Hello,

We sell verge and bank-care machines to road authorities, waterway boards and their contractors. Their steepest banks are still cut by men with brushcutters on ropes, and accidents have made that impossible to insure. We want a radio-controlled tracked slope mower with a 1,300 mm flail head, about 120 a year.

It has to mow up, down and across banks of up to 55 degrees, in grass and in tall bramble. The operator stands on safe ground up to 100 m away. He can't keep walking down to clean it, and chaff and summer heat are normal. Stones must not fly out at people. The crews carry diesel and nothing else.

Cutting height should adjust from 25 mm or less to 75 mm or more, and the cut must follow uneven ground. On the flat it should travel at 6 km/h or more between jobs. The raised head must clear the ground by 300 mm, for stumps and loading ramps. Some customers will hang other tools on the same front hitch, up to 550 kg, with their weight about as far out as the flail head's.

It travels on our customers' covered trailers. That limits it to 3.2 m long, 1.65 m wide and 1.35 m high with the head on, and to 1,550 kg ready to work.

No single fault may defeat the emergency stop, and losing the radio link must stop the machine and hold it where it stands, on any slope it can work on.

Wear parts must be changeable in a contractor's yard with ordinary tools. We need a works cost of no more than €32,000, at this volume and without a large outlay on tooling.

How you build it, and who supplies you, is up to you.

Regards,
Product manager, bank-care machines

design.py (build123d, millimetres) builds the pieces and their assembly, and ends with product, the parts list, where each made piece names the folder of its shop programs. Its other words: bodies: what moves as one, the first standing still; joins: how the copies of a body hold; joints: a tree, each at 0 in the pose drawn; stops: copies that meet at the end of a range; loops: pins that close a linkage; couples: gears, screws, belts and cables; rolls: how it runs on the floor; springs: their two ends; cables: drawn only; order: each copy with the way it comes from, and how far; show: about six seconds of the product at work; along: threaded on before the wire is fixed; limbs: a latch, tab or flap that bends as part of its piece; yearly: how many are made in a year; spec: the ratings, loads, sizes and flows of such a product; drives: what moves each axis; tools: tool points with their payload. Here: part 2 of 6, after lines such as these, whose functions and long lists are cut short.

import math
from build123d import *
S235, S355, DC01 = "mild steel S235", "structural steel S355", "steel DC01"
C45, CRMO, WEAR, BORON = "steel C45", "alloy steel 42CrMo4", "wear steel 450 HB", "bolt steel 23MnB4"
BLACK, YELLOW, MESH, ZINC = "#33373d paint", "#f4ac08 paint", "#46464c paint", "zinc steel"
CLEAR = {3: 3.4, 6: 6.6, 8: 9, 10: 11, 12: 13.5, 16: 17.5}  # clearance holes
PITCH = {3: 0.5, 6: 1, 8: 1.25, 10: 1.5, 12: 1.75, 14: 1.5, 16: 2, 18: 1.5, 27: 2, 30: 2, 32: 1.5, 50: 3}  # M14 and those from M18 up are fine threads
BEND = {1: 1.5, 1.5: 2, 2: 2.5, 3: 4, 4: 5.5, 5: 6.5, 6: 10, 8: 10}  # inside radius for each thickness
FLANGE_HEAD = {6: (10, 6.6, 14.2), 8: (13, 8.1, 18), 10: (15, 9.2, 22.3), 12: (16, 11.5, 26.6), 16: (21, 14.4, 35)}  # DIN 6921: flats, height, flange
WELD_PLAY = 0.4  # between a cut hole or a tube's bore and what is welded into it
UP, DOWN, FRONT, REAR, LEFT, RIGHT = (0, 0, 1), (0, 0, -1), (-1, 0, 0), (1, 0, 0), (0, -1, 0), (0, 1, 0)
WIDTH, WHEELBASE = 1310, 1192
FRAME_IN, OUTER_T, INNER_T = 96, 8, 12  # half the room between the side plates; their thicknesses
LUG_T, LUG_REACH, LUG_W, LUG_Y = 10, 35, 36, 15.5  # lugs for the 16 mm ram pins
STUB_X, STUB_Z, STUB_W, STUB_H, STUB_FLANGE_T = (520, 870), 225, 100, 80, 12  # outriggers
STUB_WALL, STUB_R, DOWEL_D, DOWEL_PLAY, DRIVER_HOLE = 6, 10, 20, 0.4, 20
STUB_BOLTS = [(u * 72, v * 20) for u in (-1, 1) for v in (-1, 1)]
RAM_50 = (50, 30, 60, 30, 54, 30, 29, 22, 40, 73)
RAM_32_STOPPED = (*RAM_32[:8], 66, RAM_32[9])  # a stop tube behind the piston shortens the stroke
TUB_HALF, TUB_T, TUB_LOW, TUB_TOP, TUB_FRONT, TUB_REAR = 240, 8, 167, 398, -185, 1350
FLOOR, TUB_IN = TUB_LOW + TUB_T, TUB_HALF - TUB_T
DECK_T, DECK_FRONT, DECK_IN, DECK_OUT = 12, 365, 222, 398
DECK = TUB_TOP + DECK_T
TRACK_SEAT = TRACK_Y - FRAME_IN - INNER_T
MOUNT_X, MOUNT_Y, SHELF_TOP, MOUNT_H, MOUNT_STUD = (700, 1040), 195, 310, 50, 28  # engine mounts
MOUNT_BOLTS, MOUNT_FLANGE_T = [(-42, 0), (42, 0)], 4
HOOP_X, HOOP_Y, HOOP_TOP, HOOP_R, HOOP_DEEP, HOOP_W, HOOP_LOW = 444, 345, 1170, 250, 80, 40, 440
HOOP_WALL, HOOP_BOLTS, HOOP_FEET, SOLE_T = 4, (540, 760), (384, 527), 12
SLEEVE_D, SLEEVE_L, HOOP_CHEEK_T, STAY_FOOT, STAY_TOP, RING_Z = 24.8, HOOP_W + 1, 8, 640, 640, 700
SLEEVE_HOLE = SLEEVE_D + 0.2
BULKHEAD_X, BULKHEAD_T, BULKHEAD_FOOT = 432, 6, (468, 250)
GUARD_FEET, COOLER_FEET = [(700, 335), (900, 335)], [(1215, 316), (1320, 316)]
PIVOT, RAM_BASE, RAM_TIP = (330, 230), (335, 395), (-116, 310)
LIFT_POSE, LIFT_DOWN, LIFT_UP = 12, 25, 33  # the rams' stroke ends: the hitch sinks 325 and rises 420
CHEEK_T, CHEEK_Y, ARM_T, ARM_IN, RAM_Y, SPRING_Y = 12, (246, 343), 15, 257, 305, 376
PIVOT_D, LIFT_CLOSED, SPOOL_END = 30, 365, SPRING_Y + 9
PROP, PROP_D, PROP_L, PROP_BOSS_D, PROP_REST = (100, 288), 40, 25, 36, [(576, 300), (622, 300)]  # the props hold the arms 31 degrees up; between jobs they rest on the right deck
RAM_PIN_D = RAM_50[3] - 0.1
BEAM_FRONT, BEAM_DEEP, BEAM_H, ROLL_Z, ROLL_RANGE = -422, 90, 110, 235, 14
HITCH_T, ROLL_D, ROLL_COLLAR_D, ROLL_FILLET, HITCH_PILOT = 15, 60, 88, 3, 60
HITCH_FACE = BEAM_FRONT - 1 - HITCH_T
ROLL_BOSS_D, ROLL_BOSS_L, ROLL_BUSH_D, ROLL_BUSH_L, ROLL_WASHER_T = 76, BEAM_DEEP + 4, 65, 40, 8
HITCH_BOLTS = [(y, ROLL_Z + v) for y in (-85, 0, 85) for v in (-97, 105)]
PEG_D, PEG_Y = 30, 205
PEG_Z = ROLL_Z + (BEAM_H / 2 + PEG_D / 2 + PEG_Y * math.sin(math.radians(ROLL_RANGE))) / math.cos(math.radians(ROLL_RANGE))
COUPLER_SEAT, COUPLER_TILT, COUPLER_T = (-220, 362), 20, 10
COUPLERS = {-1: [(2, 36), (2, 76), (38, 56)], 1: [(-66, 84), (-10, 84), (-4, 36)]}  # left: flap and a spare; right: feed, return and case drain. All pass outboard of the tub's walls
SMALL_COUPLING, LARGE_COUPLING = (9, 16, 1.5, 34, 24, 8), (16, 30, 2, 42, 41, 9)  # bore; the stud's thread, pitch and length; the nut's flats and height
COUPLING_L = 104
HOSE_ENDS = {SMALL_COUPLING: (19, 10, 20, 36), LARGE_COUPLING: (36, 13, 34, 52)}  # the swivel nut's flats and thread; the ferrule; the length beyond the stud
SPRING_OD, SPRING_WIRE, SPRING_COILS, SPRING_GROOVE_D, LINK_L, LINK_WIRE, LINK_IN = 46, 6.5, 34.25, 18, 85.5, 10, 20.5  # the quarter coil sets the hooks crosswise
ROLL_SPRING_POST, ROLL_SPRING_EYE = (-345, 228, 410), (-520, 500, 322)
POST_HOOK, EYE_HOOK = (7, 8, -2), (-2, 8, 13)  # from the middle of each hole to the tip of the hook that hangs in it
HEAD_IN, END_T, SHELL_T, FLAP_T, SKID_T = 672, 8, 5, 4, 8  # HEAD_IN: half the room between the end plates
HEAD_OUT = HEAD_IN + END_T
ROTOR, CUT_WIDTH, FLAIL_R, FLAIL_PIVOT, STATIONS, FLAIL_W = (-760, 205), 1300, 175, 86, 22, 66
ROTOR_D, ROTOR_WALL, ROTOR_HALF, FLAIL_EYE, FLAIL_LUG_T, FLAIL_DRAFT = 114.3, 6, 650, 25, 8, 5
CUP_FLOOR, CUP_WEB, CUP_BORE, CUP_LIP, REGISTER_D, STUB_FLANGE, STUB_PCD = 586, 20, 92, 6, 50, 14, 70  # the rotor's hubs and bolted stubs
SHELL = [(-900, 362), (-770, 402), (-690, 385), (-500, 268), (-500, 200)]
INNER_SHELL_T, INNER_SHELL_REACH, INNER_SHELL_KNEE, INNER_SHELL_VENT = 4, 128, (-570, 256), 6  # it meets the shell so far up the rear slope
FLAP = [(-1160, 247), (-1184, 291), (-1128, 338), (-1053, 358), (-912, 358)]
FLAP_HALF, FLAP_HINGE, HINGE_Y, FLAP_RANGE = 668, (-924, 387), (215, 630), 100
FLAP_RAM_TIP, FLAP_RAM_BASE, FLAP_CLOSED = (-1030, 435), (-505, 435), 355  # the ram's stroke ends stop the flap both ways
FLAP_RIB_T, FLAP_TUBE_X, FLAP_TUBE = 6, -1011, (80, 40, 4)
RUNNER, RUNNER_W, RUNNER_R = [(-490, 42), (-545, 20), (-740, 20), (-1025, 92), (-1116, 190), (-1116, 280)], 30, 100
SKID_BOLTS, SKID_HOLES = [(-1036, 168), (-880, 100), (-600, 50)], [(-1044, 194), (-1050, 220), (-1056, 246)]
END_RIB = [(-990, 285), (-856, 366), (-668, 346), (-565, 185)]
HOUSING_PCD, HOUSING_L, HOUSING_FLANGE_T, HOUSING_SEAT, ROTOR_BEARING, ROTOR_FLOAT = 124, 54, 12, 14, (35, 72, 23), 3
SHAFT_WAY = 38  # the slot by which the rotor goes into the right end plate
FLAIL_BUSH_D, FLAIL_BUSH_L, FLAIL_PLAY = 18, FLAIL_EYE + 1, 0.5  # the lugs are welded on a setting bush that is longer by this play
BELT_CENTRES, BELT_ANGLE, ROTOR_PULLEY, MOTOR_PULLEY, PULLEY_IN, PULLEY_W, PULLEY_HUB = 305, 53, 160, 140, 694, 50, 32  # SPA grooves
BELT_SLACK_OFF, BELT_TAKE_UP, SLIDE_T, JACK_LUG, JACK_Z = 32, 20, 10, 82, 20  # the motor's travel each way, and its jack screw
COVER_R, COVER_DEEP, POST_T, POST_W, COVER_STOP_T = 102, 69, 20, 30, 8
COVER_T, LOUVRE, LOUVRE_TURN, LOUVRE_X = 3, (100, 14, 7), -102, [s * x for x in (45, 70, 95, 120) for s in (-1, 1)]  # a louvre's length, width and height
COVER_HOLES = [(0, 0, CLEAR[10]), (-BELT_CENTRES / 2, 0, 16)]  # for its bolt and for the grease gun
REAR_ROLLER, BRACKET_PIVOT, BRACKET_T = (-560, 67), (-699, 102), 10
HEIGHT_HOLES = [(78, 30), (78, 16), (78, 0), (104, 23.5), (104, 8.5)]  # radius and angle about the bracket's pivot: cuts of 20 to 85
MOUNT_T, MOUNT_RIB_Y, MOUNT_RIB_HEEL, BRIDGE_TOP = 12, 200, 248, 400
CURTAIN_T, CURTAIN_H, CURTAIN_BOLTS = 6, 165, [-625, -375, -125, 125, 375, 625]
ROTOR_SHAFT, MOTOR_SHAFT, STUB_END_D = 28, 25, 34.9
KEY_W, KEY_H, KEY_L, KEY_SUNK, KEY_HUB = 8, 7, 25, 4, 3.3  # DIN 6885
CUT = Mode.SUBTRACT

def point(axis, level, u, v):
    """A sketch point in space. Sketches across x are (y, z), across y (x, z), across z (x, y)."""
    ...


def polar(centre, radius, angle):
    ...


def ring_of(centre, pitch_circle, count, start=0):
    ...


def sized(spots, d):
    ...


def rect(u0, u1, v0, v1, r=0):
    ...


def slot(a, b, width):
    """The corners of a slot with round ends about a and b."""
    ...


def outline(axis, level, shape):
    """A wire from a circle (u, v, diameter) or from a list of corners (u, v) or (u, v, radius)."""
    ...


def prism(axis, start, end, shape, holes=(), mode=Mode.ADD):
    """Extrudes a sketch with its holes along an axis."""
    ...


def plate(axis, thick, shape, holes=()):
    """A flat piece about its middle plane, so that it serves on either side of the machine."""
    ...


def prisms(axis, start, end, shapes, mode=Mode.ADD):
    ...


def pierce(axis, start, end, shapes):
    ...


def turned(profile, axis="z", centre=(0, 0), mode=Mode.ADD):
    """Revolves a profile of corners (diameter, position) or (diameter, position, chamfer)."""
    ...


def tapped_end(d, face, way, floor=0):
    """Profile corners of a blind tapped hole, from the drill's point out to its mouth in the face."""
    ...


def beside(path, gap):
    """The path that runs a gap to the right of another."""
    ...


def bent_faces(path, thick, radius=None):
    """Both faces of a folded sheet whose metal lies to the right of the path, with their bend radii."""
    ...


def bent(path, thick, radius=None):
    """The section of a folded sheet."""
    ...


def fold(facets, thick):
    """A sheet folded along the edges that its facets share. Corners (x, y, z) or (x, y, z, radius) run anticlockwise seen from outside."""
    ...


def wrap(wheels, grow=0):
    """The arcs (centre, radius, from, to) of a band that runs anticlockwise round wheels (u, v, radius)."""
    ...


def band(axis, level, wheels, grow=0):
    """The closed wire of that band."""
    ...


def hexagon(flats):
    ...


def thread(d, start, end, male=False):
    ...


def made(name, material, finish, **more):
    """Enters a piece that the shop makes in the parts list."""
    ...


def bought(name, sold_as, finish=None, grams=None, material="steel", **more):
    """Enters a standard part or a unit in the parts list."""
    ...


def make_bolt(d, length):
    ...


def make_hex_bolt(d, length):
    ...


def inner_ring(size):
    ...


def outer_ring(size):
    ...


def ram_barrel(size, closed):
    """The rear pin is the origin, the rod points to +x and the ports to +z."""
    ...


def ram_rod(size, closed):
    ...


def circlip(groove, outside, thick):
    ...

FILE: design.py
@made("Deck", S355, BLACK)
def make_deck():
    """The right one; the left is the same plate turned over."""
    holes = sized([(x, HOOP_Y) for x in HOOP_FEET] + PROP_REST, 12) + sized([BULKHEAD_FOOT] + COOLER_FEET, 10) + sized(GUARD_FEET, 8)
    with BuildPart() as deck:
        plate("z", DECK_T, [(DECK_FRONT, DECK_IN), (TUB_REAR, DECK_IN), (TUB_REAR, 345, 10), (1060, 345), (1010, DECK_OUT, 20), (DECK_FRONT, DECK_OUT, 10)], holes)
    return deck.part


@made("Outrigger", S355, BLACK)
def make_outrigger():
    outside, inside = (rect(n - STUB_W / 2, STUB_W / 2 - n, n - STUB_H / 2, STUB_H / 2 - n, STUB_R - n) for n in (0, STUB_WALL))
    with BuildPart() as tube:
        prism("y", 0, TRACK_SEAT - STUB_FLANGE_T - TUB_HALF, outside, [inside])
    return tube.part


@made("Outrigger flange", S355, BLACK)
def make_outrigger_flange():
    with BuildPart() as flange:
        plate("y", STUB_FLANGE_T, rect(-95, 95, -50, 50, 10), [*sized(STUB_BOLTS, CLEAR[12]), (0, 0, DOWEL_D + 0.2), (30, 0, 12)])  # the small hole vents the outrigger
    return flange.part


@made("Track dowel", S355, BLACK)
def make_track_dowel():
    """Its head is welded behind the outrigger's flange."""
    tip = STUB_FLANGE_T + INNER_T - 1
    with BuildPart() as dowel:
        turned([(0, -5), (26, -5, 0.5), (26, 0), (DOWEL_D, 0), (DOWEL_D, tip, 2), (0, tip)])
    return dowel.part


@made("Lift cheek", S355, BLACK)
def make_lift_cheek():
    """It stands on the outrigger, and leaves a socket's way to the track frame's bolts."""
    (x, z), top = RAM_BASE, STUB_Z + STUB_H / 2
    relief = [(HOOP_FEET[0] + u, TUB_TOP - v) for u, v in ((10, 0), (10, 8), (-10, 8), (-10, 0))]  # for the hoop's bolt
    shape = [(PIVOT[0] - 45, 190, 40), (385, 190, 20), (420, top, 20), (STUB_X[0] + 38, top), (STUB_X[0] + 38, top + 15), (450, TUB_TOP), *relief, (DECK_FRONT - 2, TUB_TOP), (DECK_FRONT - 2, z + 27, 15), (x - 27, z + 27, 26), (x - 27, 330, 40), (PIVOT[0] - 45, 280, 40)]
    with BuildPart() as cheek:
        plate("y", CHEEK_T, shape, [(*PIVOT, PIVOT_D + 0.3), (*RAM_BASE, RAM_50[3] + 0.3)])
    return cheek.part


@made("Prop boss", S355, BLACK)
def make_prop_boss():
    """It is welded into the tub's wall, and takes a lift prop's bolt."""
    with BuildPart() as boss:
        prism("z", 0, TUB_T + CHEEK_T, (0, 0, PROP_BOSS_D), [(0, 0, 12)])
    return boss.part


@made("Lift prop", S355, YELLOW)
def make_lift_prop():
    """Bolted to the tub's bosses, two of them keep the raised lift arms from sinking."""
    with BuildPart() as prop:
        prism("z", 0, PROP_L, (0, 0, PROP_D), [(0, 0, CLEAR[12])])
    return prop.part


@made("Engine shelf", S355, BLACK)
def make_engine_shelf():
    with BuildPart() as shelf:
        plate("z", 12, [(-55, TUB_IN - MOUNT_Y), (-55, -32, 15), (55, -32, 15), (55, TUB_IN - MOUNT_Y)], sized(MOUNT_BOLTS, 8))
    return shelf.part


@made("Battery stop", S235, BLACK)
def make_battery_stop():
    with BuildPart() as stop:
        plate("x", 6, [(-50, 0), (50, 0), (50, 20, 5), (-50, 20, 5)])
    return stop.part


@made("Hoop", S235, BLACK)
def make_hoop():
    """Box tube 80 x 40 x 4."""
    top = HOOP_TOP - HOOP_W / 2
    with BuildPart() as hoop:
        with BuildLine(Plane.YZ) as path:
            Line((-HOOP_Y, HOOP_LOW), (-HOOP_Y, top - HOOP_R))
            RadiusArc((-HOOP_Y, top - HOOP_R), (HOOP_R - HOOP_Y, top), HOOP_R)
            Line((HOOP_R - HOOP_Y, top), (HOOP_Y - HOOP_R, top))
            RadiusArc((HOOP_Y - HOOP_R, top), (HOOP_Y, top - HOOP_R), HOOP_R)
            Line((HOOP_Y, top - HOOP_R), (HOOP_Y, HOOP_LOW))
        with BuildSketch(Plane.XY.offset(HOOP_LOW)):
            with Locations((0, -HOOP_Y)):
                RectangleRounded(HOOP_DEEP, HOOP_W, 2 * HOOP_WALL)
                RectangleRounded(HOOP_DEEP - 2 * HOOP_WALL, HOOP_W - 2 * HOOP_WALL, HOOP_WALL, mode=CUT)
        sweep(path=path.wire())
        pierce("y", -WIDTH / 2, WIDTH / 2, [(0, z, SLEEVE_HOLE) for z in HOOP_BOLTS])
    return hoop.part


@made("Hoop sleeve", S355, BLACK)
def make_hoop_sleeve():
    """It takes the bolt's pull, which would crush the tube."""
    with BuildPart() as sleeve:
        turned([(CLEAR[16], -SLEEVE_L / 2), (SLEEVE_D, -SLEEVE_L / 2, 0.3), (SLEEVE_D, SLEEVE_L / 2, 0.3), (CLEAR[16], SLEEVE_L / 2)])
    return sleeve.part


@made("Hoop sole", S355, BLACK)
def make_hoop_sole():
    """The right one; the left is the same plate turned over."""
    front, back, toe = HOOP_FEET[0] - 17, HOOP_FEET[1] + 20, STAY_FOOT + 5
    with BuildPart() as sole:
        plate("z", SOLE_T, [(front, -48, 10), (back, -48, 10), (back, 23, 8), (toe, 23, 5), (toe, 48, 5), (front, 48, 10)], [(x, 0, CLEAR[12]) for x in HOOP_FEET])
    return sole.part


@made("Hoop stay", S355, BLACK)
def make_hoop_stay():
    low = DECK + SOLE_T
    with BuildPart() as stay:
        plate("y", HOOP_CHEEK_T, [(STAY_FOOT - 58, low), (STAY_FOOT, low), (HOOP_X + 18, STAY_TOP, 4), (HOOP_X + 18, STAY_TOP - 70, 4)])
    return stay.part


@bought("Lifting ring", "weld-on lifting point with an oval ring, 1.5 t", ZINC, 480, S355)
def make_lifting_ring():
    """Its saddle lies on z = 0. The ring swings in the saddle, and is drawn fast to it."""
    with BuildPart() as ring:
        with BuildSketch(Plane.YZ):
            with Locations((0, 12)):
                Circle(6.5)
        sweep(path=outline("y", 0, slot((-22, 33), (22, 33), 42)))
        prism("x", -16, 16, [(-22, 0), (22, 0), (11, 23, 9), (-11, 23, 9)])
    return ring.part


@made("Hoop cheek", S355, BLACK)
def make_hoop_cheek():
    low, top = DECK + SOLE_T, HOOP_BOLTS[1] + 32
    with BuildPart() as cheek:
        plate("y", HOOP_CHEEK_T, [(-46, low), (70, low), (70, low + 20), (42, 520, 60), (42, top, 25), (-42, top, 25), (-42, 520, 60), (-46, low + 20)], [(0, z, CLEAR[16]) for z in HOOP_BOLTS])
    return cheek.part


# ---------------------------------------------------------------- Lift


@made("Lift arm", S355, BLACK)
def make_lift_arm():
    (x, z), ramp = PIVOT, [polar(COUPLER_SEAT, r, -COUPLER_TILT) for r in (40, -40)]
    shape = [(x + 48, z - 48, 47), (x + 48, z + 48, 47), (60, 285, 100), (-60, 348, 60), (*ramp[0], 0), (*ramp[1], 10), (BEAM_FRONT, 325, 20), (BEAM_FRONT, ROLL_Z - BEAM_H / 2 - 6, 5), (-120, 150, 80), (100, z - 48, 100)]
    with BuildPart() as arm:
        plate("y", ARM_T, shape, [(x, z, 60 + WELD_PLAY), (*RAM_TIP, 36 + WELD_PLAY), slot((-275, 280), (-195, 250), 50)])
    return arm.part


@made("Arm boss", S355, BLACK)
def make_arm_boss():
    half = (CHEEK_Y[1] - CHEEK_Y[0] - CHEEK_T) / 2 - 1
    with BuildPart() as boss:
        turned([(34, -half, 0.5), (60, -half, 1), (60, half, 1), (34, half, 0.5)])
    return boss.part


def bush(bore, outside, length):
    with BuildPart() as sleeve:
        turned([(bore, 0), (outside, 0, 0.5), (outside, length, 0.5), (bore, length)])
    return sleeve.part


@bought("Lift bush", "wrapped composite bush 30 x 34 x 30", "tin-plated steel", 45, "mild steel strip with sintered bronze and PTFE lining")
def make_lift_bush():
    return bush(PIVOT_D, 34, 30)


@bought("Roll bush", "wrapped composite bush 60 x 65 x 40", "tin-plated steel", 150, "mild steel strip with sintered bronze and PTFE lining")
def make_roll_bush():
    return bush(ROLL_D, ROLL_BUSH_D, ROLL_BUSH_L)


@made("Lift pin", CRMO, ZINC)
def make_lift_pin():
    """A bolt draws its end against the tub's wall."""
    length = CHEEK_Y[1] + CHEEK_T / 2 + 2 - TUB_HALF
    with BuildPart() as pin:
        turned([*tapped_end(12, 0, 1), (PIVOT_D - 0.06, 0, 1), (PIVOT_D - 0.06, length, 1), (0, length)])
    return pin.part


@made("Ram base pin", CRMO, ZINC)
def make_ram_base_pin():
    """The spring hooks into its groove."""
    groove = SPRING_Y - TUB_HALF
    with BuildPart() as pin:
        turned([*tapped_end(12, 0, 1), (RAM_PIN_D, 0, 1), (RAM_PIN_D, groove - 5), (SPRING_GROOVE_D, groove - 5), (SPRING_GROOVE_D, groove + 5), (RAM_PIN_D, groove + 5), (RAM_PIN_D, groove + 14, 1), (0, groove + 14)])
    return pin.part


def ram_spacer(cheek):
    """It fills the room between the ram's eye and a cheek."""
    length = abs(RAM_Y - cheek) - (RAM_50[5] + CHEEK_T) / 2 - 0.5
    with BuildPart() as spacer:
        turned([(RAM_50[3] + 0.3, 0, 0.5), (42, 0, 0.5), (42, length, 0.5), (RAM_50[3] + 0.3, length, 0.5)])
    return spacer.part


@made("Inner spacer", S235, ZINC)
def make_inner_spacer():
    return ram_spacer(CHEEK_Y[0])


@made("Outer spacer", S235, ZINC)
def make_outer_spacer():
    return ram_spacer(CHEEK_Y[1])


@made("Ram stud", S355, BLACK)
def make_ram_stud():
    """It is welded into the arm; z = 0 is the arm's outer face."""
    eye = RAM_Y - RAM_50[5] / 2 - 1 - ARM_IN - ARM_T
    end = eye + RAM_50[5] + 2
    with BuildPart() as stud:
        turned([(0, -ARM_T), (36, -ARM_T, 1), (36, 0), (52, 0), (52, eye, 1), (RAM_PIN_D, eye), (RAM_PIN_D, end, 1), *tapped_end(12, end, -1)[::-1]])
    return stud.part


@made("Spring spool", S355, ZINC)
def make_spring_spool():
    """It keeps the ram's eye on its stud. Its waist passes the chain link's gate."""
    start, waist = RAM_Y + RAM_50[5] / 2 + 1, LINK_IN - 0.5
    near, far, length = (y - start for y in (SPRING_Y - LINK_WIRE / 2 - 0.5, SPRING_Y + LINK_WIRE / 2 + 0.5, SPOOL_END))
    with BuildPart() as spool:
        turned([(13, 0), (38, 0, 1), (38, near), (waist, near), (waist, far), (38, far), (38, length, 1), (13, length)])
    return spool.part


LIFT_RAM = "hydraulic cylinder 50/30 x 160, eye ends for 30 mm pins, 180 bar"


@bought("Lift ram barrel", LIFT_RAM, BLACK, 3600)
def make_lift_ram_barrel():
    return ram_barrel(RAM_50, LIFT_CLOSED)


@bought("Lift ram rod", LIFT_RAM, "chrome", 2500)
def make_lift_ram_rod():
    return ram_rod(RAM_50, LIFT_CLOSED)


@bought("Chain link", "wide-gate quick link 10 mm, 85.5 x 20.5 inside, gate 20.5, zinc plated", ZINC, 155)
def make_chain_link():
    """The spool's waist lies at the origin."""
    r, far = (LINK_IN + LINK_WIRE) / 2, LINK_L - LINK_IN / 2 - LINK_WIRE
    with BuildPart() as link:
        with BuildSketch(Plane.YZ.offset(-far / 2)):
            with Locations((0, r)):
                Circle(LINK_WIRE / 2)
        sweep(path=outline("y", 0, slot((-far, 0), (0, 0), 2 * r)))
    return link.part


LIFTED = Pos(PIVOT[0], 0, PIVOT[1]) * Rot(0, LIFT_POSE, 0) * Pos(-PIVOT[0], 0, -PIVOT[1])
RAM_RUN = (LIFTED * Pos(RAM_TIP[0], 0, RAM_TIP[1])).position - Vector(RAM_BASE[0], 0, RAM_BASE[1])
LIFT_HOOK = (SPRING_GROOVE_D + SPRING_WIRE) / 2 + 0.1
LIFT_SPRING_L = LIFT_HOOK + RAM_RUN.length - LINK_L + LINK_WIRE + SPRING_WIRE / 2 + 0.1
ROLL_SPRING_START = Vector(ROLL_SPRING_POST) + Vector(POST_HOOK)
ROLL_SPRING_RUN = Vector(ROLL_SPRING_EYE) + Vector(EYE_HOOK) - ROLL_SPRING_START
ROLL_SPRING_L = ROLL_SPRING_RUN.length


def coil(length):
    """The coils as a tube, and an eye at each end; the length is that between the middles of the eyes' wire."""
    eye = (SPRING_OD - SPRING_WIRE) / 2
    with BuildPart() as spring:
        prism("z", 1.6 * eye, length - 1.6 * eye, (0, 0, SPRING_OD), [(0, 0, SPRING_OD - 2 * SPRING_WIRE)])
        with Locations(Plane.XZ.shift_origin((0, 0, eye)), Plane.YZ.shift_origin((0, 0, length - eye))):
            Torus(eye, SPRING_WIRE / 2)
        split(bisect_by=Plane.XY, keep=Keep.TOP)
        split(bisect_by=Plane.XY.offset(length), keep=Keep.BOTTOM)
    return spring.part


@made("Lift spring", "spring steel", ZINC)
def make_lift_spring():
    return coil(LIFT_SPRING_L)


@made("Roll spring", "spring steel", ZINC)
def make_roll_spring():
    return coil(ROLL_SPRING_L)


@made("Lift beam", S235, BLACK)
def make_lift_beam():
    back, low, high = BEAM_FRONT + BEAM_DEEP - 6, ROLL_Z - BEAM_H / 2, ROLL_Z + BEAM_H / 2
    with BuildPart() as beam:
        plate("y", 2 * ARM_IN, bent([(back, low), (BEAM_FRONT, low), (BEAM_FRONT, high), (back, high)], 5))
        pierce("x", BEAM_FRONT, back, [(0, ROLL_Z, ROLL_BOSS_D + WELD_PLAY)])
    return beam.part


@made("Beam back", S355, BLACK)
def make_beam_back():
    with BuildPart() as back:
        prism("x", 0, 6, rect(-ARM_IN, ARM_IN, 2 - BEAM_H / 2, BEAM_H / 2 - 2), [(0, 0, ROLL_BOSS_D + WELD_PLAY)])
    return back.part


@made("Roll boss", S355, BLACK)
def make_roll_boss(stock=0):
    """stock: what the lathe leaves in the bore, which is finished after welding."""
    bore = ROLL_BUSH_D - 2 * stock
    with BuildPart() as boss:
        turned([(bore, 0, 1 + stock), (ROLL_BOSS_D, 0, 0.5), (ROLL_BOSS_D, ROLL_BOSS_L, 0.5), (bore, ROLL_BOSS_L, 1 + stock)])
    return boss.part


def coupling_size(s, k):
    return LARGE_COUPLING if s > 0 and k < 2 else SMALL_COUPLING


def coupler_bracket(s, shape):
    with BuildPart() as bracket:
        plate("z", COUPLER_T, shape, [(*spot, coupling_size(s, k)[1] + 0.5) for k, spot in enumerate(COUPLERS[s])])
    return bracket.part


@made("Coupler bracket", S355, BLACK)
def make_coupler_bracket():
    return coupler_bracket(-1, [(-16, 0), (16, 0), (58, 42, 15), (58, 72, 15), (18, 96, 15), (-16, 96, 15)])


@made("Rotor coupler bracket", S355, BLACK)
def make_rotor_coupler_bracket():
    return coupler_bracket(1, [(-22, 0), (16, 0), (16, 111, 24), (-93, 111, 24), (-93, 62, 20)])


def quick_coupling(size, sleeve):
    """Socket and plug, coupled; the bracket lies under z = 0, and a stud with a 24 degree cone at each end takes a hose's nut."""
    bore, stud, _, length, flats, _ = size
    neck = sleeve - 8
    with BuildPart() as coupling:
        turned([(bore, -length), (stud, -length, 1), (stud, 0), (neck, 0), (neck, 14), (sleeve, 14, 1), (sleeve, 42), (sleeve - 3, 42), (sleeve - 3, 48), (sleeve, 48), (sleeve, 58, 1),
                (neck, 58), (neck, 84), (stud, 84), (stud, COUPLING_L, 1), (bore, COUPLING_L)])
        prism("z", 0, 12, hexagon(max(flats, 27)), [(0, 0, bore)])
        prism("z", 70, 82, hexagon(max(flats, 27)), [(0, 0, bore)])
    return coupling.part


def stud_thread(size, start, end, male=False):
    return [{**thread(size[1], (0, 0, start), (0, 0, end), male), "pitch": size[2]}]


def coupling_threads(size):
    return stud_thread(size, 0, -size[3], True) + stud_thread(size, 84, COUPLING_L, True)


def bulkhead_nut(size):
    _, stud, _, _, flats, height = size
    with BuildPart() as nut:
        prism("z", 0, height, hexagon(flats), [(0, 0, stud)])
    return nut.part


@bought("Quick coupling", "flat-face hydraulic quick coupling ISO 16028 size 10, socket and plug, 23 l/min, 350 bar, bulkhead stud M16 x 1.5", ZINC, 420, threads=coupling_threads(SMALL_COUPLING))
def make_quick_coupling():
    return quick_coupling(SMALL_COUPLING, 32)


@bought("Rotor coupling", "flat-face hydraulic quick coupling ISO 16028 size 19, socket and plug, 100 l/min, 350 bar, bulkhead stud M30 x 2", ZINC, 1100, threads=coupling_threads(LARGE_COUPLING))
def make_rotor_coupling():
    """The rotor's 69 l/min pass at 5.7 m/s. The case drain's small plug doesn't fit it."""
    return quick_coupling(LARGE_COUPLING, 46)


@bought("Bulkhead nut", "bulkhead lock nut M16 x 1.5, ISO 8434-1", ZINC, 18, threads=stud_thread(SMALL_COUPLING, 0, SMALL_COUPLING[5]))
def make_bulkhead_nut():
    return bulkhead_nut(SMALL_COUPLING)


@bought("Rotor bulkhead nut", "bulkhead lock nut M30 x 2, ISO 8434-1", ZINC, 52, threads=stud_thread(LARGE_COUPLING, 0, LARGE_COUPLING[5]))
def make_rotor_bulkhead_nut():
    return bulkhead_nut(LARGE_COUPLING)


def hose_end(size):
    """The stud's end lies on z = 0, and the hose leaves toward +z. The swivel nut is drawn fast to the ferrule."""
    bore, stud, *_ = size
    flats, engaged, ferrule, length = HOSE_ENDS[size]
    with BuildPart() as end:
        prism("z", -engaged, 0, hexagon(flats), [(0, 0, stud)])
        prism("z", 0, 6, hexagon(flats), [(0, 0, bore)])
        turned([(bore, 6), (bore + 5, 6), (bore + 5, 11), (ferrule, 11, 2), (ferrule, length, 1), (bore, length)])
    return end.part


@bought("Hose end", "crimped hose end with swivel nut M16 x 1.5, 24 degree cone, ISO 12151-2", ZINC, 60, threads=stud_thread(SMALL_COUPLING, -HOSE_ENDS[SMALL_COUPLING][1], 0))
def make_hose_end():
    return hose_end(SMALL_COUPLING)


@bought("Rotor hose end", "crimped hose end with swivel nut M30 x 2, 24 degree cone, ISO 12151-2", ZINC, 260, threads=stud_thread(LARGE_COUPLING, -HOSE_ENDS[LARGE_COUPLING][1], 0))
def make_rotor_hose_end():
    return hose_end(LARGE_COUPLING)


@bought("Blanking cap", "blanking cap M16 x 1.5 for a 24 degree cone, ISO 8434-1", ZINC, 22, threads=stud_thread(SMALL_COUPLING, -HOSE_ENDS[SMALL_COUPLING][1], 0))
def make_blanking_cap():
    flats, engaged, *_ = HOSE_ENDS[SMALL_COUPLING]
    with BuildPart() as cap:
        prism("z", -engaged, 5, hexagon(flats))
        pierce("z", -engaged, 0, [(0, 0, SMALL_COUPLING[1])])
    return cap.part


@made("Spring post", S355, BLACK)
def make_spring_post():
    _, y, z = ROLL_SPRING_POST
    low = ROLL_Z + BEAM_H / 2
    with BuildPart() as post:
        plate("x", 10, [(y - 50, low), (y + 24, low), (y + 20, z + 21, 18), (y - 19, z + 21, 18)], [(y, z, 22)])
    return post.part


@made("Hitch plate", S355, BLACK)
def make_hitch_plate():
    """It runs 1 mm ahead of the beam, which backs it when an end of the head is struck."""
    with BuildPart() as hitch:
        prism("x", 0, HITCH_T, [(-120, 116, 15), (120, 116, 15), (236, 260, 30), (236, 389, 20), (-236, 389, 20), (-236, 260, 30)],
              [(0, ROLL_Z, ROLL_COLLAR_D + WELD_PLAY), *sized(HITCH_BOLTS, CLEAR[12]), *[(s * PEG_Y, PEG_Z, PEG_D + WELD_PLAY) for s in (-1, 1)]])
    return hitch.part


ROLL_PIN_L = HITCH_T + ROLL_BOSS_L + 1


@made("Roll pin", S355, BLACK)
def make_roll_pin():
    """Its collar is welded into the hitch plate from both faces. The head's mount hangs on the pilot in front while the bolts go in."""
    nose, d = 1 - MOUNT_T, ROLL_D - 0.06
    with BuildPart() as pin:
        turned([(0, nose), (HITCH_PILOT, nose, 3), (HITCH_PILOT, 0), (ROLL_COLLAR_D, 0, 4), (ROLL_COLLAR_D, HITCH_T, 4), (d, HITCH_T), (d, ROLL_PIN_L, 1), *tapped_end(16, ROLL_PIN_L, -1)[::-1]])
        fillet([e for e in pin.edges().filter_by(GeomType.CIRCLE) if abs(e.radius - d / 2) + abs(e.arc_center.Z - HITCH_T) < 0.01], ROLL_FILLET)
    return pin.part


@made("Roll washer", S355, ZINC)
def make_roll_washer():
    with BuildPart() as washer:
        prism("z", 0, ROLL_WASHER_T, (0, 0, 75), [(0, 0, CLEAR[16])])
    return washer.part


@made("Roll peg", S235, BLACK)
def make_roll_peg():
    with BuildPart() as peg:
        prism("z", 0, 50, (0, 0, PEG_D))
    return peg.part


# ---------------------------------------------------------------- Head casing

HEAD_MOTOR = polar(ROTOR, BELT_CENTRES, BELT_ANGLE)
COVER_POST = polar(ROTOR, BELT_CENTRES / 2, BELT_ANGLE)
EAR_BOLTS = [(0, -53), (0, 53)]  # SAE A flange: two bolts 106 apart
MOTOR_EARS = [polar(HEAD_MOTOR, v, BELT_ANGLE + 90) for _, v in EAR_BOLTS]


def along(a, b, distance):
    """The spot so far from a toward b."""
    return polar(a, distance, math.degrees(math.atan2(b[1] - a[1], b[0] - a[0])))


@made("Head shell", S355, YELLOW)
def make_head_shell():
    with BuildPart() as shell:
        plate("y", 2 * HEAD_IN, bent(SHELL, SHELL_T))
        pierce("x", SHELL[-1][0] - SHELL_T, SHELL[-1][0], [(y, 225, CLEAR[8]) for y in CURTAIN_BOLTS])
    return shell.part


@made("Inner shell", S355, YELLOW)
def make_inner_shell():
    """It closes the shell's rear corner into a box, which carries the end plates' twist to the mount ribs. The curtain's nuts lie open below it."""
    (x, floor), inside = INNER_SHELL_KNEE, beside(SHELL, SHELL_T)
    wall = inside[-1][0]
    with BuildPart() as inner:
        plate("y", 2 * HEAD_IN, bent([along(inside[3], inside[2], INNER_SHELL_REACH), INNER_SHELL_KNEE, (wall, floor)], INNER_SHELL_T))
        pierce("z", floor - INNER_SHELL_T, floor, [((x + wall) / 2, 0, INNER_SHELL_VENT)])
    return inner.part


END_FRONT = [(-840, 390, 40), (-925, 362, 40), (-1045, 350, 30), (-1092, 305, 20), (-1092, 195, 30), (-1000, 92, 80)]
END_HOLES = [*sized(ring_of(ROTOR, HOUSING_PCD, 4, 45) + [BRACKET_PIVOT] + [polar(BRACKET_PIVOT, *h) for h in HEIGHT_HOLES], CLEAR[10]), *sized(SKID_BOLTS, 8), *sized([(-985, 320), (-1040, 325), (-520, 170)], 9)]


@made("Left end plate", S355, YELLOW)
def make_left_end_plate():
    ear = [(-490, 280, 10), (-735, 436, 20), (-765, 444, 14), (-805, 402, 30)]
    with BuildPart() as end:
        plate("y", END_T, END_FRONT + [(-740, 28, 100), (-490, 24, 20)] + ear, END_HOLES + [(-756, 421, 18), (*ROTOR, 6)])  # lifting eye, grease nipple
    return end.part


@made("Right end plate", S355, YELLOW)
def make_right_end_plate():
    """The rotor's shaft comes up through the slot; the motor slides in the ear to tighten the belt."""
    (x, z), r = ROTOR, SHAFT_WAY / 2
    way = [(x - r, 33), (x - r, z + r, r - 0.1), (x + r, z + r, r - 0.1), (x + r, 28)]
    ear = [(-490, 280), (*polar(HEAD_MOTOR, 112, -10), 60), (*polar(HEAD_MOTOR, 122, 55), 100), (*polar(HEAD_MOTOR, 122, 115), 100), (-765, 410, 60)]
    ways = [slot(polar(c, -BELT_SLACK_OFF, BELT_ANGLE), polar(c, BELT_TAKE_UP, BELT_ANGLE), w) for c, w in ((HEAD_MOTOR, 83), (MOTOR_EARS[0], CLEAR[10]), (MOTOR_EARS[1], CLEAR[10]))]
    with BuildPart() as end:
        plate("y", END_T, END_FRONT + way + [(-490, 24, 20)] + ear, END_HOLES + ways)
    return end.part


FILLER_BOLT = polar(ROTOR, HOUSING_PCD / 2, -90)


@made("Slot filler", S355, YELLOW)
def make_slot_filler():
    """It shuts the shaft's slot, and is bolted to the bearing's housing."""
    (x, z), half = ROTOR, SHAFT_WAY / 2 - 0.5
    with BuildPart() as filler:
        plate("y", END_T, [(x - half, 33, 2), (x + half, 29, 2), (x + half, z - SHAFT_WAY / 2, 2), (x - half, z - SHAFT_WAY / 2, 2)], [(*FILLER_BOLT, CLEAR[10])])
    return filler.part


@made("End rib", S235, YELLOW)
def make_end_rib():
    """It fends branches off the left bearing's bolts."""
    with BuildPart() as rib:
        plate("y", 40, bent(END_RIB, 6))
    return rib.part


@made("Belt fender", S235, YELLOW)
def make_belt_fender():
    """It leads branches past the belt cover."""
    (a, b), c = END_RIB[:2], along(END_RIB[1], END_RIB[2], 70)
    at = lambda spot, out: (spot[0], HEAD_OUT + out, spot[1])
    with BuildPart() as fender:
        fold([[at(a, 0), at(b, 0), at(b, 40), at(a, 10)], [at(b, 0), at(c, 0), at(c, 40), at(b, 40)]], 6)
    return fender.part


@made("Skid", S355, BLACK)
def make_skid():
    sole = bent_faces(RUNNER, 6, RUNNER_R)[1]
    with BuildPart() as skid:
        plate("y", SKID_T, sole + [(-1075, 294, 25), (-995, 230, 150), (-865, 128, 200), (-703, 70, 300), (-540, 70, 60), (-492, 88, 5)], sized(SKID_BOLTS + SKID_HOLES, CLEAR[8]))
    return skid.part


@made("Skid runner", WEAR, BLACK)
def make_skid_runner():
    with BuildPart() as runner:
        plate("y", RUNNER_W, bent(RUNNER, 6, RUNNER_R))
    return runner.part


@made("Head mount", S355, YELLOW)
def make_head_mount():
    with BuildPart() as mount:
        prism("x", -MOUNT_T, 0, rect(-MOUNT_RIB_Y - 15, MOUNT_RIB_Y + 15, 116, 412, 12), sized(HITCH_BOLTS, 12) + [(0, ROLL_Z, HITCH_PILOT + DOWEL_PLAY)])
    return mount.part


RIB_TOP = [(-676, 386), (-560, BRIDGE_TOP + 6), (HITCH_FACE - MOUNT_T, BRIDGE_TOP + 6)]


@made("Mount rib", S355, YELLOW)
def make_mount_rib():
    """Its heel reaches round the shell's rear fold, and backs the inner shell's floor."""
    back = RIB_TOP[2][0]
    seat = [along(SHELL[2], SHELL[3], 12), (*SHELL[3], BEND[SHELL_T] + SHELL_T), (SHELL[3][0], MOUNT_RIB_HEEL)]
    with BuildPart() as rib:
        plate("y", 10, seat + [(-476, MOUNT_RIB_HEEL, 15), (-468, 190), (back - 3, 135), (back, 135), RIB_TOP[2], (*RIB_TOP[1], BEND[6]), RIB_TOP[0]], [(-505, 345, 30)])
    return rib.part


@made("Rib cap", S355, YELLOW)
def make_rib_cap():
    with BuildPart() as cap:
        plate("y", 60, bent([RIB_TOP[2], RIB_TOP[1], along(*RIB_TOP[:2], 12)], 6))
    return cap.part


@made("Mount bridge", S355, YELLOW)
def make_mount_bridge():
    back, half = HITCH_FACE - MOUNT_T, MOUNT_RIB_Y - 5
    with BuildPart() as bridge:
        prism("z", BRIDGE_TOP - MOUNT_T, BRIDGE_TOP, [(back, -half), (back, half), (-490, half), (-545, 45, 20), (-545, -45, 20), (-490, -half)])
    return bridge.part


@made("Spring eye", S355, YELLOW)
def make_spring_eye():
    x, _, z = ROLL_SPRING_EYE
    with BuildPart() as eye:
        plate("y", 8, [along(SHELL[3], SHELL[2], 60), along(SHELL[3], SHELL[2], 7), (x + 23, z + 21, 18), (x - 20, z + 21, 18)], [(x, z, 22)])
    return eye.part


@made("Hinge lug", S355, YELLOW)
def make_hinge_lug():
    x, z = FLAP_HINGE
    with BuildPart() as lug:
        plate("y", 10, [along(SHELL[0], SHELL[1], 2), along(SHELL[0], SHELL[1], 62), (x + 6, z + 19, 20), (x - 17, z + 17, 16), (x - 17, z - 17, 16)], [(x, z, 12.3)])
    return lug.part


@made("Curtain", "rubber", "black rubber")
def make_curtain():
    with BuildPart() as sheet:
        prism("x", 0, CURTAIN_T, rect(-FLAP_HALF + 3, FLAP_HALF - 3, 18 - CURTAIN_H, 18, 4), [(y, 0, CLEAR[8]) for y in CURTAIN_BOLTS])
    return sheet.part


@made("Curtain strip", S235, ZINC)
def make_curtain_strip():
    with BuildPart() as strip:
        prism("x", 0, 4, rect(-FLAP_HALF + 8, FLAP_HALF - 8, -15, 15, 3), [(y, 0, CLEAR[8]) for y in CURTAIN_BOLTS])
    return strip.part

# ---------------------------------------------------------------- Flap

LIP_LEAN = math.degrees(math.atan2(FLAP[0][0] - FLAP[1][0], FLAP[1][1] - FLAP[0][1]))
LIP = Pos(*point("y", 0, *along(FLAP[0], FLAP[1], 18))) * Rot(0, -LIP_LEAN, 0) * Rot(0, 0, 180)  # x points forward out of the lip


@made("Flap", S235, YELLOW)
def make_flap():
    with BuildPart() as flap:
        plate("y", 2 * FLAP_HALF, bent(FLAP, FLAP_T))
        with Locations([LIP * Pos(0, y, 0) * Rot(0, 90, 0) for y in CURTAIN_BOLTS]):
            Cylinder(CLEAR[8] / 2, 3 * FLAP_T, mode=CUT)
    return flap.part


FLAP_UNDER = bent_faces(FLAP, FLAP_T)[1][:-1] + [(-925, FLAP[-1][1] - FLAP_T)]


@made("Flap rib", S355, YELLOW)
def make_flap_rib():
    with BuildPart() as rib:
        plate("y", FLAP_RIB_T, FLAP_UNDER + [(-945, 306, 10), (-1066, 306, 30), (-1118, 285, 30), (-1130, 240, 6)])
    return rib.part


@made("Flap cheek", S355, YELLOW)
def make_flap_cheek():
    """Its claw backs the curtain, and closes the gap beside the end plate."""
    claw = [(-930, 332, 8), (-980, 304, 12), (-1025, 316, 30), (-1078, 304, 30), (-1100, 255, 40), (-1062, 206, 3), (-1094, 183, 3)]
    with BuildPart() as cheek:
        plate("y", FLAP_RIB_T, FLAP_UNDER + claw, sized([(-1002, 336), (-980, 322), (-1130, 292)], 9))
    return cheek.part


@made("Flap tube", S355, YELLOW)
def make_flap_tube():
    """It lies under the horns, and takes the ram's 480 Nm to the inner ribs and hinges at 11 MPa."""
    w, h, wall = FLAP_TUBE
    outside, inside = (rect(n - w / 2, w / 2 - n, n - h / 2, h / 2 - n, 2 * wall - n) for n in (0, wall))
    with BuildPart() as tube:
        plate("y", 2 * HINGE_Y[0] - FLAP_RIB_T, outside, [inside])
    return tube.part


@made("Flap lug", S355, YELLOW)
def make_flap_lug():
    (x, z), top = FLAP_HINGE, FLAP[-1][1]
    with BuildPart() as lug:
        plate("y", 10, [(x - 62, top), (x + 9, top), (x + 17, z - 8, 10), (x + 17, z + 17, 16), (x - 10, z + 17, 16)], [(x, z, 12.3)])
    return lug.part


HORN_FOOT, HORN_FOOT_T = (FLAP_RAM_TIP[0] - 20, FLAP_TUBE_X + FLAP_TUBE[0] / 2), 6


@made("Horn foot", S355, YELLOW)
def make_horn_foot():
    with BuildPart() as foot:
        prism("z", 0, HORN_FOOT_T, rect(HORN_FOOT[0], HORN_FOOT[1] + 10, -45, 45, 6))
    return foot.part


@made("Flap horn", S355, BLACK)
def make_flap_horn():
    (x, z), top = FLAP_RAM_TIP, FLAP[-1][1] + HORN_FOOT_T
    with BuildPart() as horn:
        plate("y", LUG_T, [(HORN_FOOT[0], top), (HORN_FOOT[1], top), (x + 17, z - 35, 30), (x + 17, z + 17, 16.9), (x - 17, z + 17, 16)], [(x, z, 16.3)])
    return horn.part


FLAP_RAM = "hydraulic cylinder 32/20 x 170, 355 closed, eye ends for 16 mm pins, 180 bar"


@bought("Flap ram barrel", FLAP_RAM, BLACK, 1770)
def make_flap_ram_barrel():
    return ram_barrel(RAM_32_STOPPED, FLAP_CLOSED)


@bought("Flap ram rod", FLAP_RAM, "chrome", 1100)
def make_flap_ram_rod():
    return ram_rod(RAM_32_STOPPED, FLAP_CLOSED)


# ---------------------------------------------------------------- Rotor and its drive

PLUG_D = ROTOR_D - 2 * ROTOR_WALL - WELD_PLAY
STUB_BOLT_RING = ring_of((0, 0), STUB_PCD, 6)
BEARING_OUT = {-1: HEAD_IN - HOUSING_SEAT - ROTOR_FLOAT, 1: HEAD_IN - HOUSING_SEAT}  # the right bearing locates the rotor; the left floats 3 mm each way


@made("Head tube", S355, BLACK)
def make_head_tube():
    """Rotor and rear roller are cut from the same tube."""
    with BuildPart() as tube:
        plate("z", 2 * ROTOR_HALF, (0, 0, ROTOR_D), [(0, 0, ROTOR_D - 2 * ROTOR_WALL)])
    return tube.part


@made("Rotor hub", S355, BLACK)
def make_rotor_hub(drilled=True):
    """A cup round the bearing's housing, which keeps wire and grass off the seal."""
    end = ROTOR_HALF - CUP_FLOOR
    with BuildPart() as hub:
        turned([(REGISTER_D, -CUP_WEB, 1), (PLUG_D, -CUP_WEB, 2), (PLUG_D, end), (ROTOR_D, end, 0.5), (ROTOR_D, end + CUP_LIP, 1), (CUP_BORE, end + CUP_LIP, 1), (CUP_BORE, 0), (REGISTER_D, 0, 1)])
        if drilled:
            pierce("z", -CUP_WEB, 0, sized(STUB_BOLT_RING, 10))
    return hub.part


def stub_root(s):
    """Pilot, flange, seal land, bearing seat (m6) and the groove for a circlip DIN 471 35 x 1.5; z = 0 lies on the hub's floor."""
    pilot, flange, seat, end = REGISTER_D - 0.03, CUP_BORE - 2, ROTOR_BEARING[0] + 0.02, BEARING_OUT[s] - CUP_FLOOR
    shoulder = end - ROTOR_BEARING[2]
    return [(0, -12), (pilot, -12, 1), (pilot, 0), (flange, 0, 1), (flange, STUB_FLANGE, 1), (45, STUB_FLANGE), (45, shoulder, 1), (seat, shoulder), (seat, end), (33, end), (33, end + 1.6), (STUB_END_D, end + 1.6)]


def keyway(d, middle):
    prism("x", d / 2 - KEY_SUNK, d, slot((0, middle - (KEY_L - KEY_W) / 2), (0, middle + (KEY_L - KEY_W) / 2), KEY_W), mode=CUT)


@made("Idle stub", C45, "blackened steel")
def make_idle_stub():
    end = BEARING_OUT[-1] - CUP_FLOOR + 6
    with BuildPart() as stub:
        turned(stub_root(-1) + [(STUB_END_D, end, 1), (0, end)])
        pierce("z", 0, STUB_FLANGE, sized(STUB_BOLT_RING, CLEAR[10]))
    return stub.part


SHOULDER, GREASE_WAY = PULLEY_IN - CUP_FLOOR, BEARING_OUT[1] - CUP_FLOOR + 4.5
SHAFT_END = SHOULDER + PULLEY_HUB - 0.5


@made("Drive stub", C45, "blackened steel")
def make_drive_stub():
    """Grease runs from the pulley's bolt along its axis, and out between the outer seal and the bearing."""
    with BuildPart() as stub:
        turned(stub_root(1) + [(STUB_END_D, SHOULDER, 0.5), (ROTOR_SHAFT - 0.02, SHOULDER), (ROTOR_SHAFT - 0.02, SHAFT_END, 1), *tapped_end(10, SHAFT_END, -1, SHAFT_END - GREASE_WAY + 2)[::-1]])
        keyway(ROTOR_SHAFT - 0.02, SHOULDER + PULLEY_HUB / 2)
        pierce("z", 0, STUB_FLANGE, sized(STUB_BOLT_RING, CLEAR[10]))
        pierce("x", -STUB_END_D, 0, [(0, GREASE_WAY, 3)])
    return stub.part


@bought("Greasing bolt", "greasable hex flange bolt M10 x 20, class 8.8, drilled through, with a flush nipple DIN 3405 and locking patch", ZINC, 25, "steel, class 8.8",
        threads=[thread(10, (0, 0, -PITCH[10]), (0, 0, -20), male=True)])
def make_greasing_bolt():
    """The gun reaches it through the hole in the belt cover."""
    top = FLANGE_HEAD[10][1]
    with BuildPart() as bolt:
        add(make_bolt(10, 20))
        turned([(0, -20), (3, -20), (3, top - 2.5), (8, top), (0, top)], mode=CUT)
    return bolt.part


@made("Flail lug", S355, BLACK)
def make_flail_lug():
    """It sits on the tube, with the flail's bolt on +x."""
    r, foot = ROTOR_D / 2, 23
    with BuildPart() as lug:
        plate("z", FLAIL_LUG_T, [(40, -foot - 2), (FLAIL_PIVOT + 17, -16, 15), (FLAIL_PIVOT + 17, 16, 15), (40, foot + 2)], [(FLAIL_PIVOT, 0, 12.3)])
        pierce("z", -r, r, [(0, 0, ROTOR_D)])
    return lug.part


@made("Flail", BORON, "blackened steel")
def make_flail(drilled=True):
    """A drop-forged hammer that cuts with either bevel, as the rotor runs both ways. Its bolt is the z axis, and the dies part on y = 0."""
    tip, eye, r = FLAIL_R - FLAIL_PIVOT, FLAIL_EYE / 2, 18
    half = [(-r - 2, 12), (-8, r, 14), (12, r, 16), (32, 7, 20), (tip - 24, 8, 14), (tip - 3, 23.5, 1.5), (tip + 2, 22)]
    blade = [(-r, -eye, 5), (32, -eye, 20), (tip - 20, -FLAIL_W / 2, 10), (tip, -FLAIL_W / 2, 4), (tip, FLAIL_W / 2, 4), (tip - 20, FLAIL_W / 2, 10), (32, eye, 20), (-r, eye, 5)]
    with BuildPart() as flail:
        extrude(Face(outline("y", 0, blade)), 25, both=True, taper=FLAIL_DRAFT)
        prism("z", -FLAIL_W, FLAIL_W, half + [(x, -y, *c) for x, y, *c in half[::-1]], mode=Mode.INTERSECT)
        if drilled:
            pierce("z", -FLAIL_W, FLAIL_W, [(0, 0, FLAIL_BUSH_D + 0.5)])
    return flail.part


@bought("Flail bush", "hardened flail bush 12.2 x 18 x 26", "blackened steel", 28, "case-hardening steel 16MnCr5")
def make_flail_bush():
    """It slips in between the coated lugs by hand; the bolt carries it, and the flail swings on it."""
    return bush(12.2, FLAIL_BUSH_D, FLAIL_BUSH_L)


@bought("Flail bolt", "flail bolt M12 x 60, class 10.9, plain shank 38 long", ZINC, 70, "steel, class 10.9", threads=[thread(12, (0, 0, -38), (0, 0, -60), male=True)])
def make_flail_bolt():
    return make_hex_bolt(12, 60)


GREASE_NIPPLE_D = 6  # thread, major diameter
GREASE_NIPPLE_DEEP = 5.5  # length of the thread
GREASE_NIPPLE_AF = 7  # hexagon, across flats
GREASE_NIPPLE_BODY = 3  # height of the hexagon
GREASE_NIPPLE_ANGLE = 0  # the head's lean from the thread's axis
GREASE_NIPPLE_Z = 3  # height at which the head's axis leaves the thread's
GREASE_NIPPLE_OUT = 0  # along the head's axis to its foot
GREASE_NIPPLE_HEAD = 6.5  # diameter of the head's bead, which the coupler grips


@bought("Grease nipple", "grease nipple M6, DIN 71412 A, straight", ZINC, 3.1, ZINC, threads=[thread(6, (0, 0, -GREASE_NIPPLE_DEEP), (0, 0, 0), male=True)])
def make_grease_nipple_nipple():
    lean = math.radians(GREASE_NIPPLE_ANGLE)
    along = (math.sin(lean), 0, math.cos(lean))
    with BuildPart() as nipple:
        Cylinder(GREASE_NIPPLE_D / 2, GREASE_NIPPLE_DEEP, align=(Align.CENTER, Align.CENTER, Align.MAX))
        chamfer(nipple.edges().group_by(Axis.Z)[0], 0.6)
        with BuildSketch():
            RegularPolygon(GREASE_NIPPLE_AF / 2, 6, major_radius=False, rotation=30)  # a flat faces +x
        extrude(amount=GREASE_NIPPLE_BODY)
        with BuildSketch(Plane(origin=(0, 0, GREASE_NIPPLE_Z), x_dir=(along[2], 0, -along[0]), z_dir=(0, -1, 0))):  # half the head
            f = GREASE_NIPPLE_OUT
            Polygon((0, 0), (3, 0), (3, f), (2.45, f + 1.4), (2.45, f + 2.8), (GREASE_NIPPLE_HEAD / 2, f + 3.8), (GREASE_NIPPLE_HEAD / 2, f + 4.9), (1.6, f + 7.5), (0, f + 7.5), align=None)
        revolve(axis=Axis((0, 0, GREASE_NIPPLE_Z), along))
        with Locations(Plane(origin=(0, 0, GREASE_NIPPLE_Z), x_dir=(along[2], 0, -along[0]), z_dir=along).offset(GREASE_NIPPLE_OUT + 7.5)):
            Cylinder(1, 1, mode=Mode.SUBTRACT)
            with Locations((0, 0, -0.9)):
                Sphere(0.9)  # the ball that closes it
        with Locations((0, 0, -GREASE_NIPPLE_DEEP)):
            Cylinder(1.25, GREASE_NIPPLE_DEEP + GREASE_NIPPLE_Z, align=(Align.CENTER, Align.CENTER, Align.MIN), mode=Mode.SUBTRACT)
    return nipple.part


HOUSING_BOLTS, CLIP_GROOVE = ring_of((0, 0), HOUSING_PCD, 8), (75, 2.65)


@made("Bearing housing", S355, BLACK)
def make_bearing_housing(drilled=True):
    """Its flange lies on the end plate at z = 0; the bearing, the circlip DIN 472 and the large seal go in from the other end."""
    seat, groove, (d, wide) = ROTOR_BEARING[1] + 0.02, HOUSING_SEAT + ROTOR_BEARING[2], CLIP_GROOVE  # H7, in which the left ring slides
    with BuildPart() as housing:
        turned([(62, 0, 0.5), (148, 0, 1), (148, HOUSING_FLANGE_T, 1), (CUP_BORE - 4, HOUSING_FLANGE_T), (CUP_BORE - 4, HOUSING_L, 1), (seat, HOUSING_L, 1),
                (seat, groove + wide), (d, groove + wide), (d, groove), (seat, groove), (seat, HOUSING_SEAT), (62, HOUSING_SEAT)])
        if drilled:
            pierce("z", 0, HOUSING_FLANGE_T, sized(HOUSING_BOLTS, 10))
    return housing.part


SPHERICAL = "spherical roller bearing 22207 E, 35 x 72 x 23, open, greased, limiting speed 9000 rpm"
ROTOR_INNER_RING = 47


@bought("Rotor bearing inner ring", SPHERICAL, "steel", 135)
def make_rotor_bearing_inner_ring():
    return inner_ring((*ROTOR_BEARING, ROTOR_INNER_RING))


@bought("Rotor bearing outer ring", SPHERICAL, "steel", 305)
def make_rotor_bearing_outer_ring():
    return outer_ring((*ROTOR_BEARING, ROTOR_INNER_RING))


@bought("Rotor circlip", "shaft circlip DIN 471 35 x 1.5, groove 33 x 1.6", "blackened spring steel", 4, "spring steel", flexible=True)
def make_rotor_circlip():
    return circlip(33, 40.8, 1.5)


@bought("Housing circlip", "bore circlip DIN 472 72 x 2.5, groove 75 x 2.65", "blackened spring steel", 18, "spring steel", flexible=True)
def make_housing_circlip():
    return circlip(64, CLIP_GROOVE[0], 2.5)


def lip_seal(shaft, outside, wide):
    """Its case is 0.2 larger than the bore that it is pressed into."""
    with BuildPart() as seal:
        turned([(shaft, 0), (outside + 0.2, 0, 0.5), (outside + 0.2, wide), (outside - 4, wide), (outside - 4, 2), (shaft + 4, 2), (shaft + 4, wide - 2), (shaft, wide - 2)])
    return seal.part


@bought("Shaft seal", "rotary shaft seal 45 x 72 x 8, type A, nbr", "black rubber", 30, "rubber NBR")
def make_shaft_seal():
    return lip_seal(45, 72, 8)


@bought("Pulley seal", "rotary shaft seal 35 x 62 x 7, type A, nbr", "black rubber", 22, "rubber NBR")
def make_pulley_seal():
    return lip_seal(STUB_END_D, 62, 7)


GROOVES = [PULLEY_W / 2 + k * 15 for k in (-1, 0, 1)]


def pulley(pitch_d, bore):
    """Three SPA grooves; the retaining washer lies in the recess."""
    rim = pitch_d + 5.5
    grooves = [c for z in GROOVES for c in ((rim, z - 6.45), (rim - 28, z - 1.65), (rim - 28, z + 1.65), (rim, z + 6.45))]
    with BuildPart() as wheel:
        turned([(bore, 0, 0.5), (rim, 0, 0.5), *grooves, (rim, PULLEY_W, 0.5), (90, PULLEY_W, 1), (90, PULLEY_HUB), (bore, PULLEY_HUB, 0.5)])
        pierce("z", 0, PULLEY_HUB, [rect(0, bore / 2 + KEY_HUB, -KEY_W / 2, KEY_W / 2)])
    return wheel.part


@made("Rotor pulley", C45, "blackened steel")
def make_rotor_pulley():
    return pulley(ROTOR_PULLEY, ROTOR_SHAFT)


@made("Motor pulley", C45, "blackened steel")
def make_motor_pulley():
    return pulley(MOTOR_PULLEY, MOTOR_SHAFT)


@made("Pulley washer", S235, ZINC)
def make_pulley_washer():
    with BuildPart() as washer:
        prism("z", 0, 6, (0, 0, 42), [(0, 0, CLEAR[10])])
    return washer.part


@bought("Key", f"feather key {KEY_W} x {KEY_H} x {KEY_L} with round ends", "bright steel", 10, C45)
def make_key():
    with BuildPart() as key:
        prism("x", 0, KEY_H, slot((0, -(KEY_L - KEY_W) / 2), (0, (KEY_L - KEY_W) / 2), KEY_W))
    return key.part


def v_belt(axis, wheels, middles):
    """Ribs of section SPA round wheels of these pitch radii, under one back."""
    flank = lambda z, way: [(2.75, z - way * 6.45), (-7.25, z - way * 3.02)][::way]
    section = [c for z in middles for way in (1, -1) for c in flank(z, way)] + [(4.75, middles[-1] + 6.45), (4.75, middles[0] - 6.45)]
    (c, r, angle, _), *_ = wrap(wheels)
    with BuildPart() as belt:
        sweep(Face(Wire.make_polygon([point(axis, z, *polar(c, r + h, angle)) for h, z in section])), band(axis, 0, wheels))
    return belt.part


@bought("Head belt", "banded V-belt, 3 ribs SPA 1082", "black rubber", 480, "rubber", flexible=True)
def make_head_belt():
    return v_belt("y", [(*ROTOR, ROTOR_PULLEY / 2), (*HEAD_MOTOR, MOTOR_PULLEY / 2)], GROOVES)


GEAR_MOTOR = "hydraulic piston motor 19 cm3, 350 bar, SAE A flange, 25 mm keyed shaft"
MOTOR_PORTS, MOTOR_EAR_T = [(0, y, -132) for y in (-22, 22)] + [(-34, 0, -132)], 16


@bought("Head motor", GEAR_MOTOR, BLACK, 7200, "ductile iron")
def make_head_motor():
    """Its flange lies on z = 0, and +x points away from the rotor."""
    with BuildPart() as motor:
        prism("z", -MOTOR_EAR_T, 0, slot((0, -22), (0, 22), 92), sized(EAR_BOLTS, CLEAR[10]))
        turned([(0, -90), (84, -90), (84, -MOTOR_EAR_T), (82.55, -MOTOR_EAR_T), (82.55, 6, 1), (0, 6)])
        prism("z", -132, -84, rect(-52, 52, -42, 42, 14))
        prisms("y", -50, 50, [(x, -108, 26) for x in (-24, 24)])  # the caps of its relief valves
        for s in (-1, 1):
            pierce("y", s * 50, s * 44, [[(x + u, v - 108) for u, v in hexagon(10)] for x in (-24, 24)])
        pierce("z", -132, -118, [(x, y, d) for (x, y, _), d in zip(MOTOR_PORTS, (26, 26, 18))])
        pierce("z", -70, 6, [(0, 0, 31.1)])
    return motor.part


@made("Motor slide", S355, ZINC)
def make_motor_slide():
    """It lies outside the end plate, shuts the slots, and is the nut of the motor's two screws."""
    tail = -JACK_LUG - SLIDE_T - 4
    with BuildPart() as slide:
        prism("z", 0, SLIDE_T, [(tail, -30, 5), (-60, -68, 15), (70, -68, 55), (70, 68, 55), (-60, 68, 15), (tail, 30, 5)], [(0, 0, 33), *sized(EAR_BOLTS, 10)])
    return slide.part


@made("Jack lug", S355, ZINC)
def make_jack_lug():
    """It stands on the slide, and holds the jack screw on the x axis."""
    with BuildPart() as lug:
        prism("x", -SLIDE_T, 0, [(-20, SLIDE_T - JACK_Z), (20, SLIDE_T - JACK_Z), (12, 12, 6), (-12, 12, 6)], [(0, 0, 10)])
    return lug.part


MOTOR_SHOULDER = PULLEY_IN - HEAD_IN
MOTOR_TIP = MOTOR_SHOULDER + PULLEY_HUB - 0.5


@bought("Head motor shaft", GEAR_MOTOR, "steel", 600, threads=[thread(10, (0, 0, MOTOR_TIP), (0, 0, MOTOR_TIP - 20))])
def make_head_motor_shaft():
    with BuildPart() as shaft:
        turned([(0, -69.5), (31, -69.5), (31, MOTOR_SHOULDER), (MOTOR_SHAFT - 0.02, MOTOR_SHOULDER), (MOTOR_SHAFT - 0.02, MOTOR_TIP, 1), *tapped_end(10, MOTOR_TIP, -1)[::-1]])
        keyway(MOTOR_SHAFT - 0.02, MOTOR_SHOULDER + PULLEY_HUB / 2)
    return shaft.part


@made("Cover post", S235, YELLOW)
def make_cover_post():
    """The jack screw runs through it, and two nuts on the screw push the motor off it with 2 kN."""
    with BuildPart() as post:
        prism("z", 0, COVER_DEEP, rect(-POST_T / 2, POST_T / 2, -POST_W / 2, POST_W / 2))
        turned([*tapped_end(10, COVER_DEEP, -1), (0, COVER_DEEP)], mode=CUT)
        pierce("x", -POST_T, POST_T, [(0, JACK_Z, CLEAR[10])])
    return post.part


@made("Cover stop", S235, YELLOW)
def make_cover_stop():
    """Four stand inside the cover's rim, and keep it from turning on its one bolt."""
    with BuildPart() as stop:
        plate("y", COVER_STOP_T, [(-15, 0), (15, 0), (12, 12, 3), (-12, 12, 3)])
    return stop.part


@made("Cover face", DC01, YELLOW)
def make_cover_face():
    """It lies along x, with its bolt in the middle. The louvres open downward."""
    long, wide, high = LOUVRE
    hood = Solid.make_wedge(long, high, wide, high, wide, long - high, wide, Plane((-long / 2, wide / 2, 0), x_dir=REAR, z_dir=LEFT))
    with BuildPart() as face:
        prism("z", COVER_DEEP, COVER_DEEP + COVER_T, slot((-BELT_CENTRES / 2, 0), (BELT_CENTRES / 2, 0), 2 * COVER_R), COVER_HOLES)
        for level, mode in ((COVER_DEEP + COVER_T, Mode.ADD), (COVER_DEEP, CUT)):
            add([Pos(x, 0, level) * Rot(0, 0, LOUVRE_TURN) * hood for x in LOUVRE_X], mode=mode)
    return face.part


@made("Cover rim", S235, YELLOW)
def make_cover_rim():
    """Half the rim, rolled round one pulley."""
    r = COVER_R - 1
    half = lambda radius: [(0, radius), (BELT_CENTRES / 2 + radius, radius, radius), (BELT_CENTRES / 2 + radius, -radius, radius), (0, -radius)]
    with BuildPart() as rim:
        prism("z", 0, COVER_DEEP, half(r) + half(r - 2)[::-1])
    return rim.part
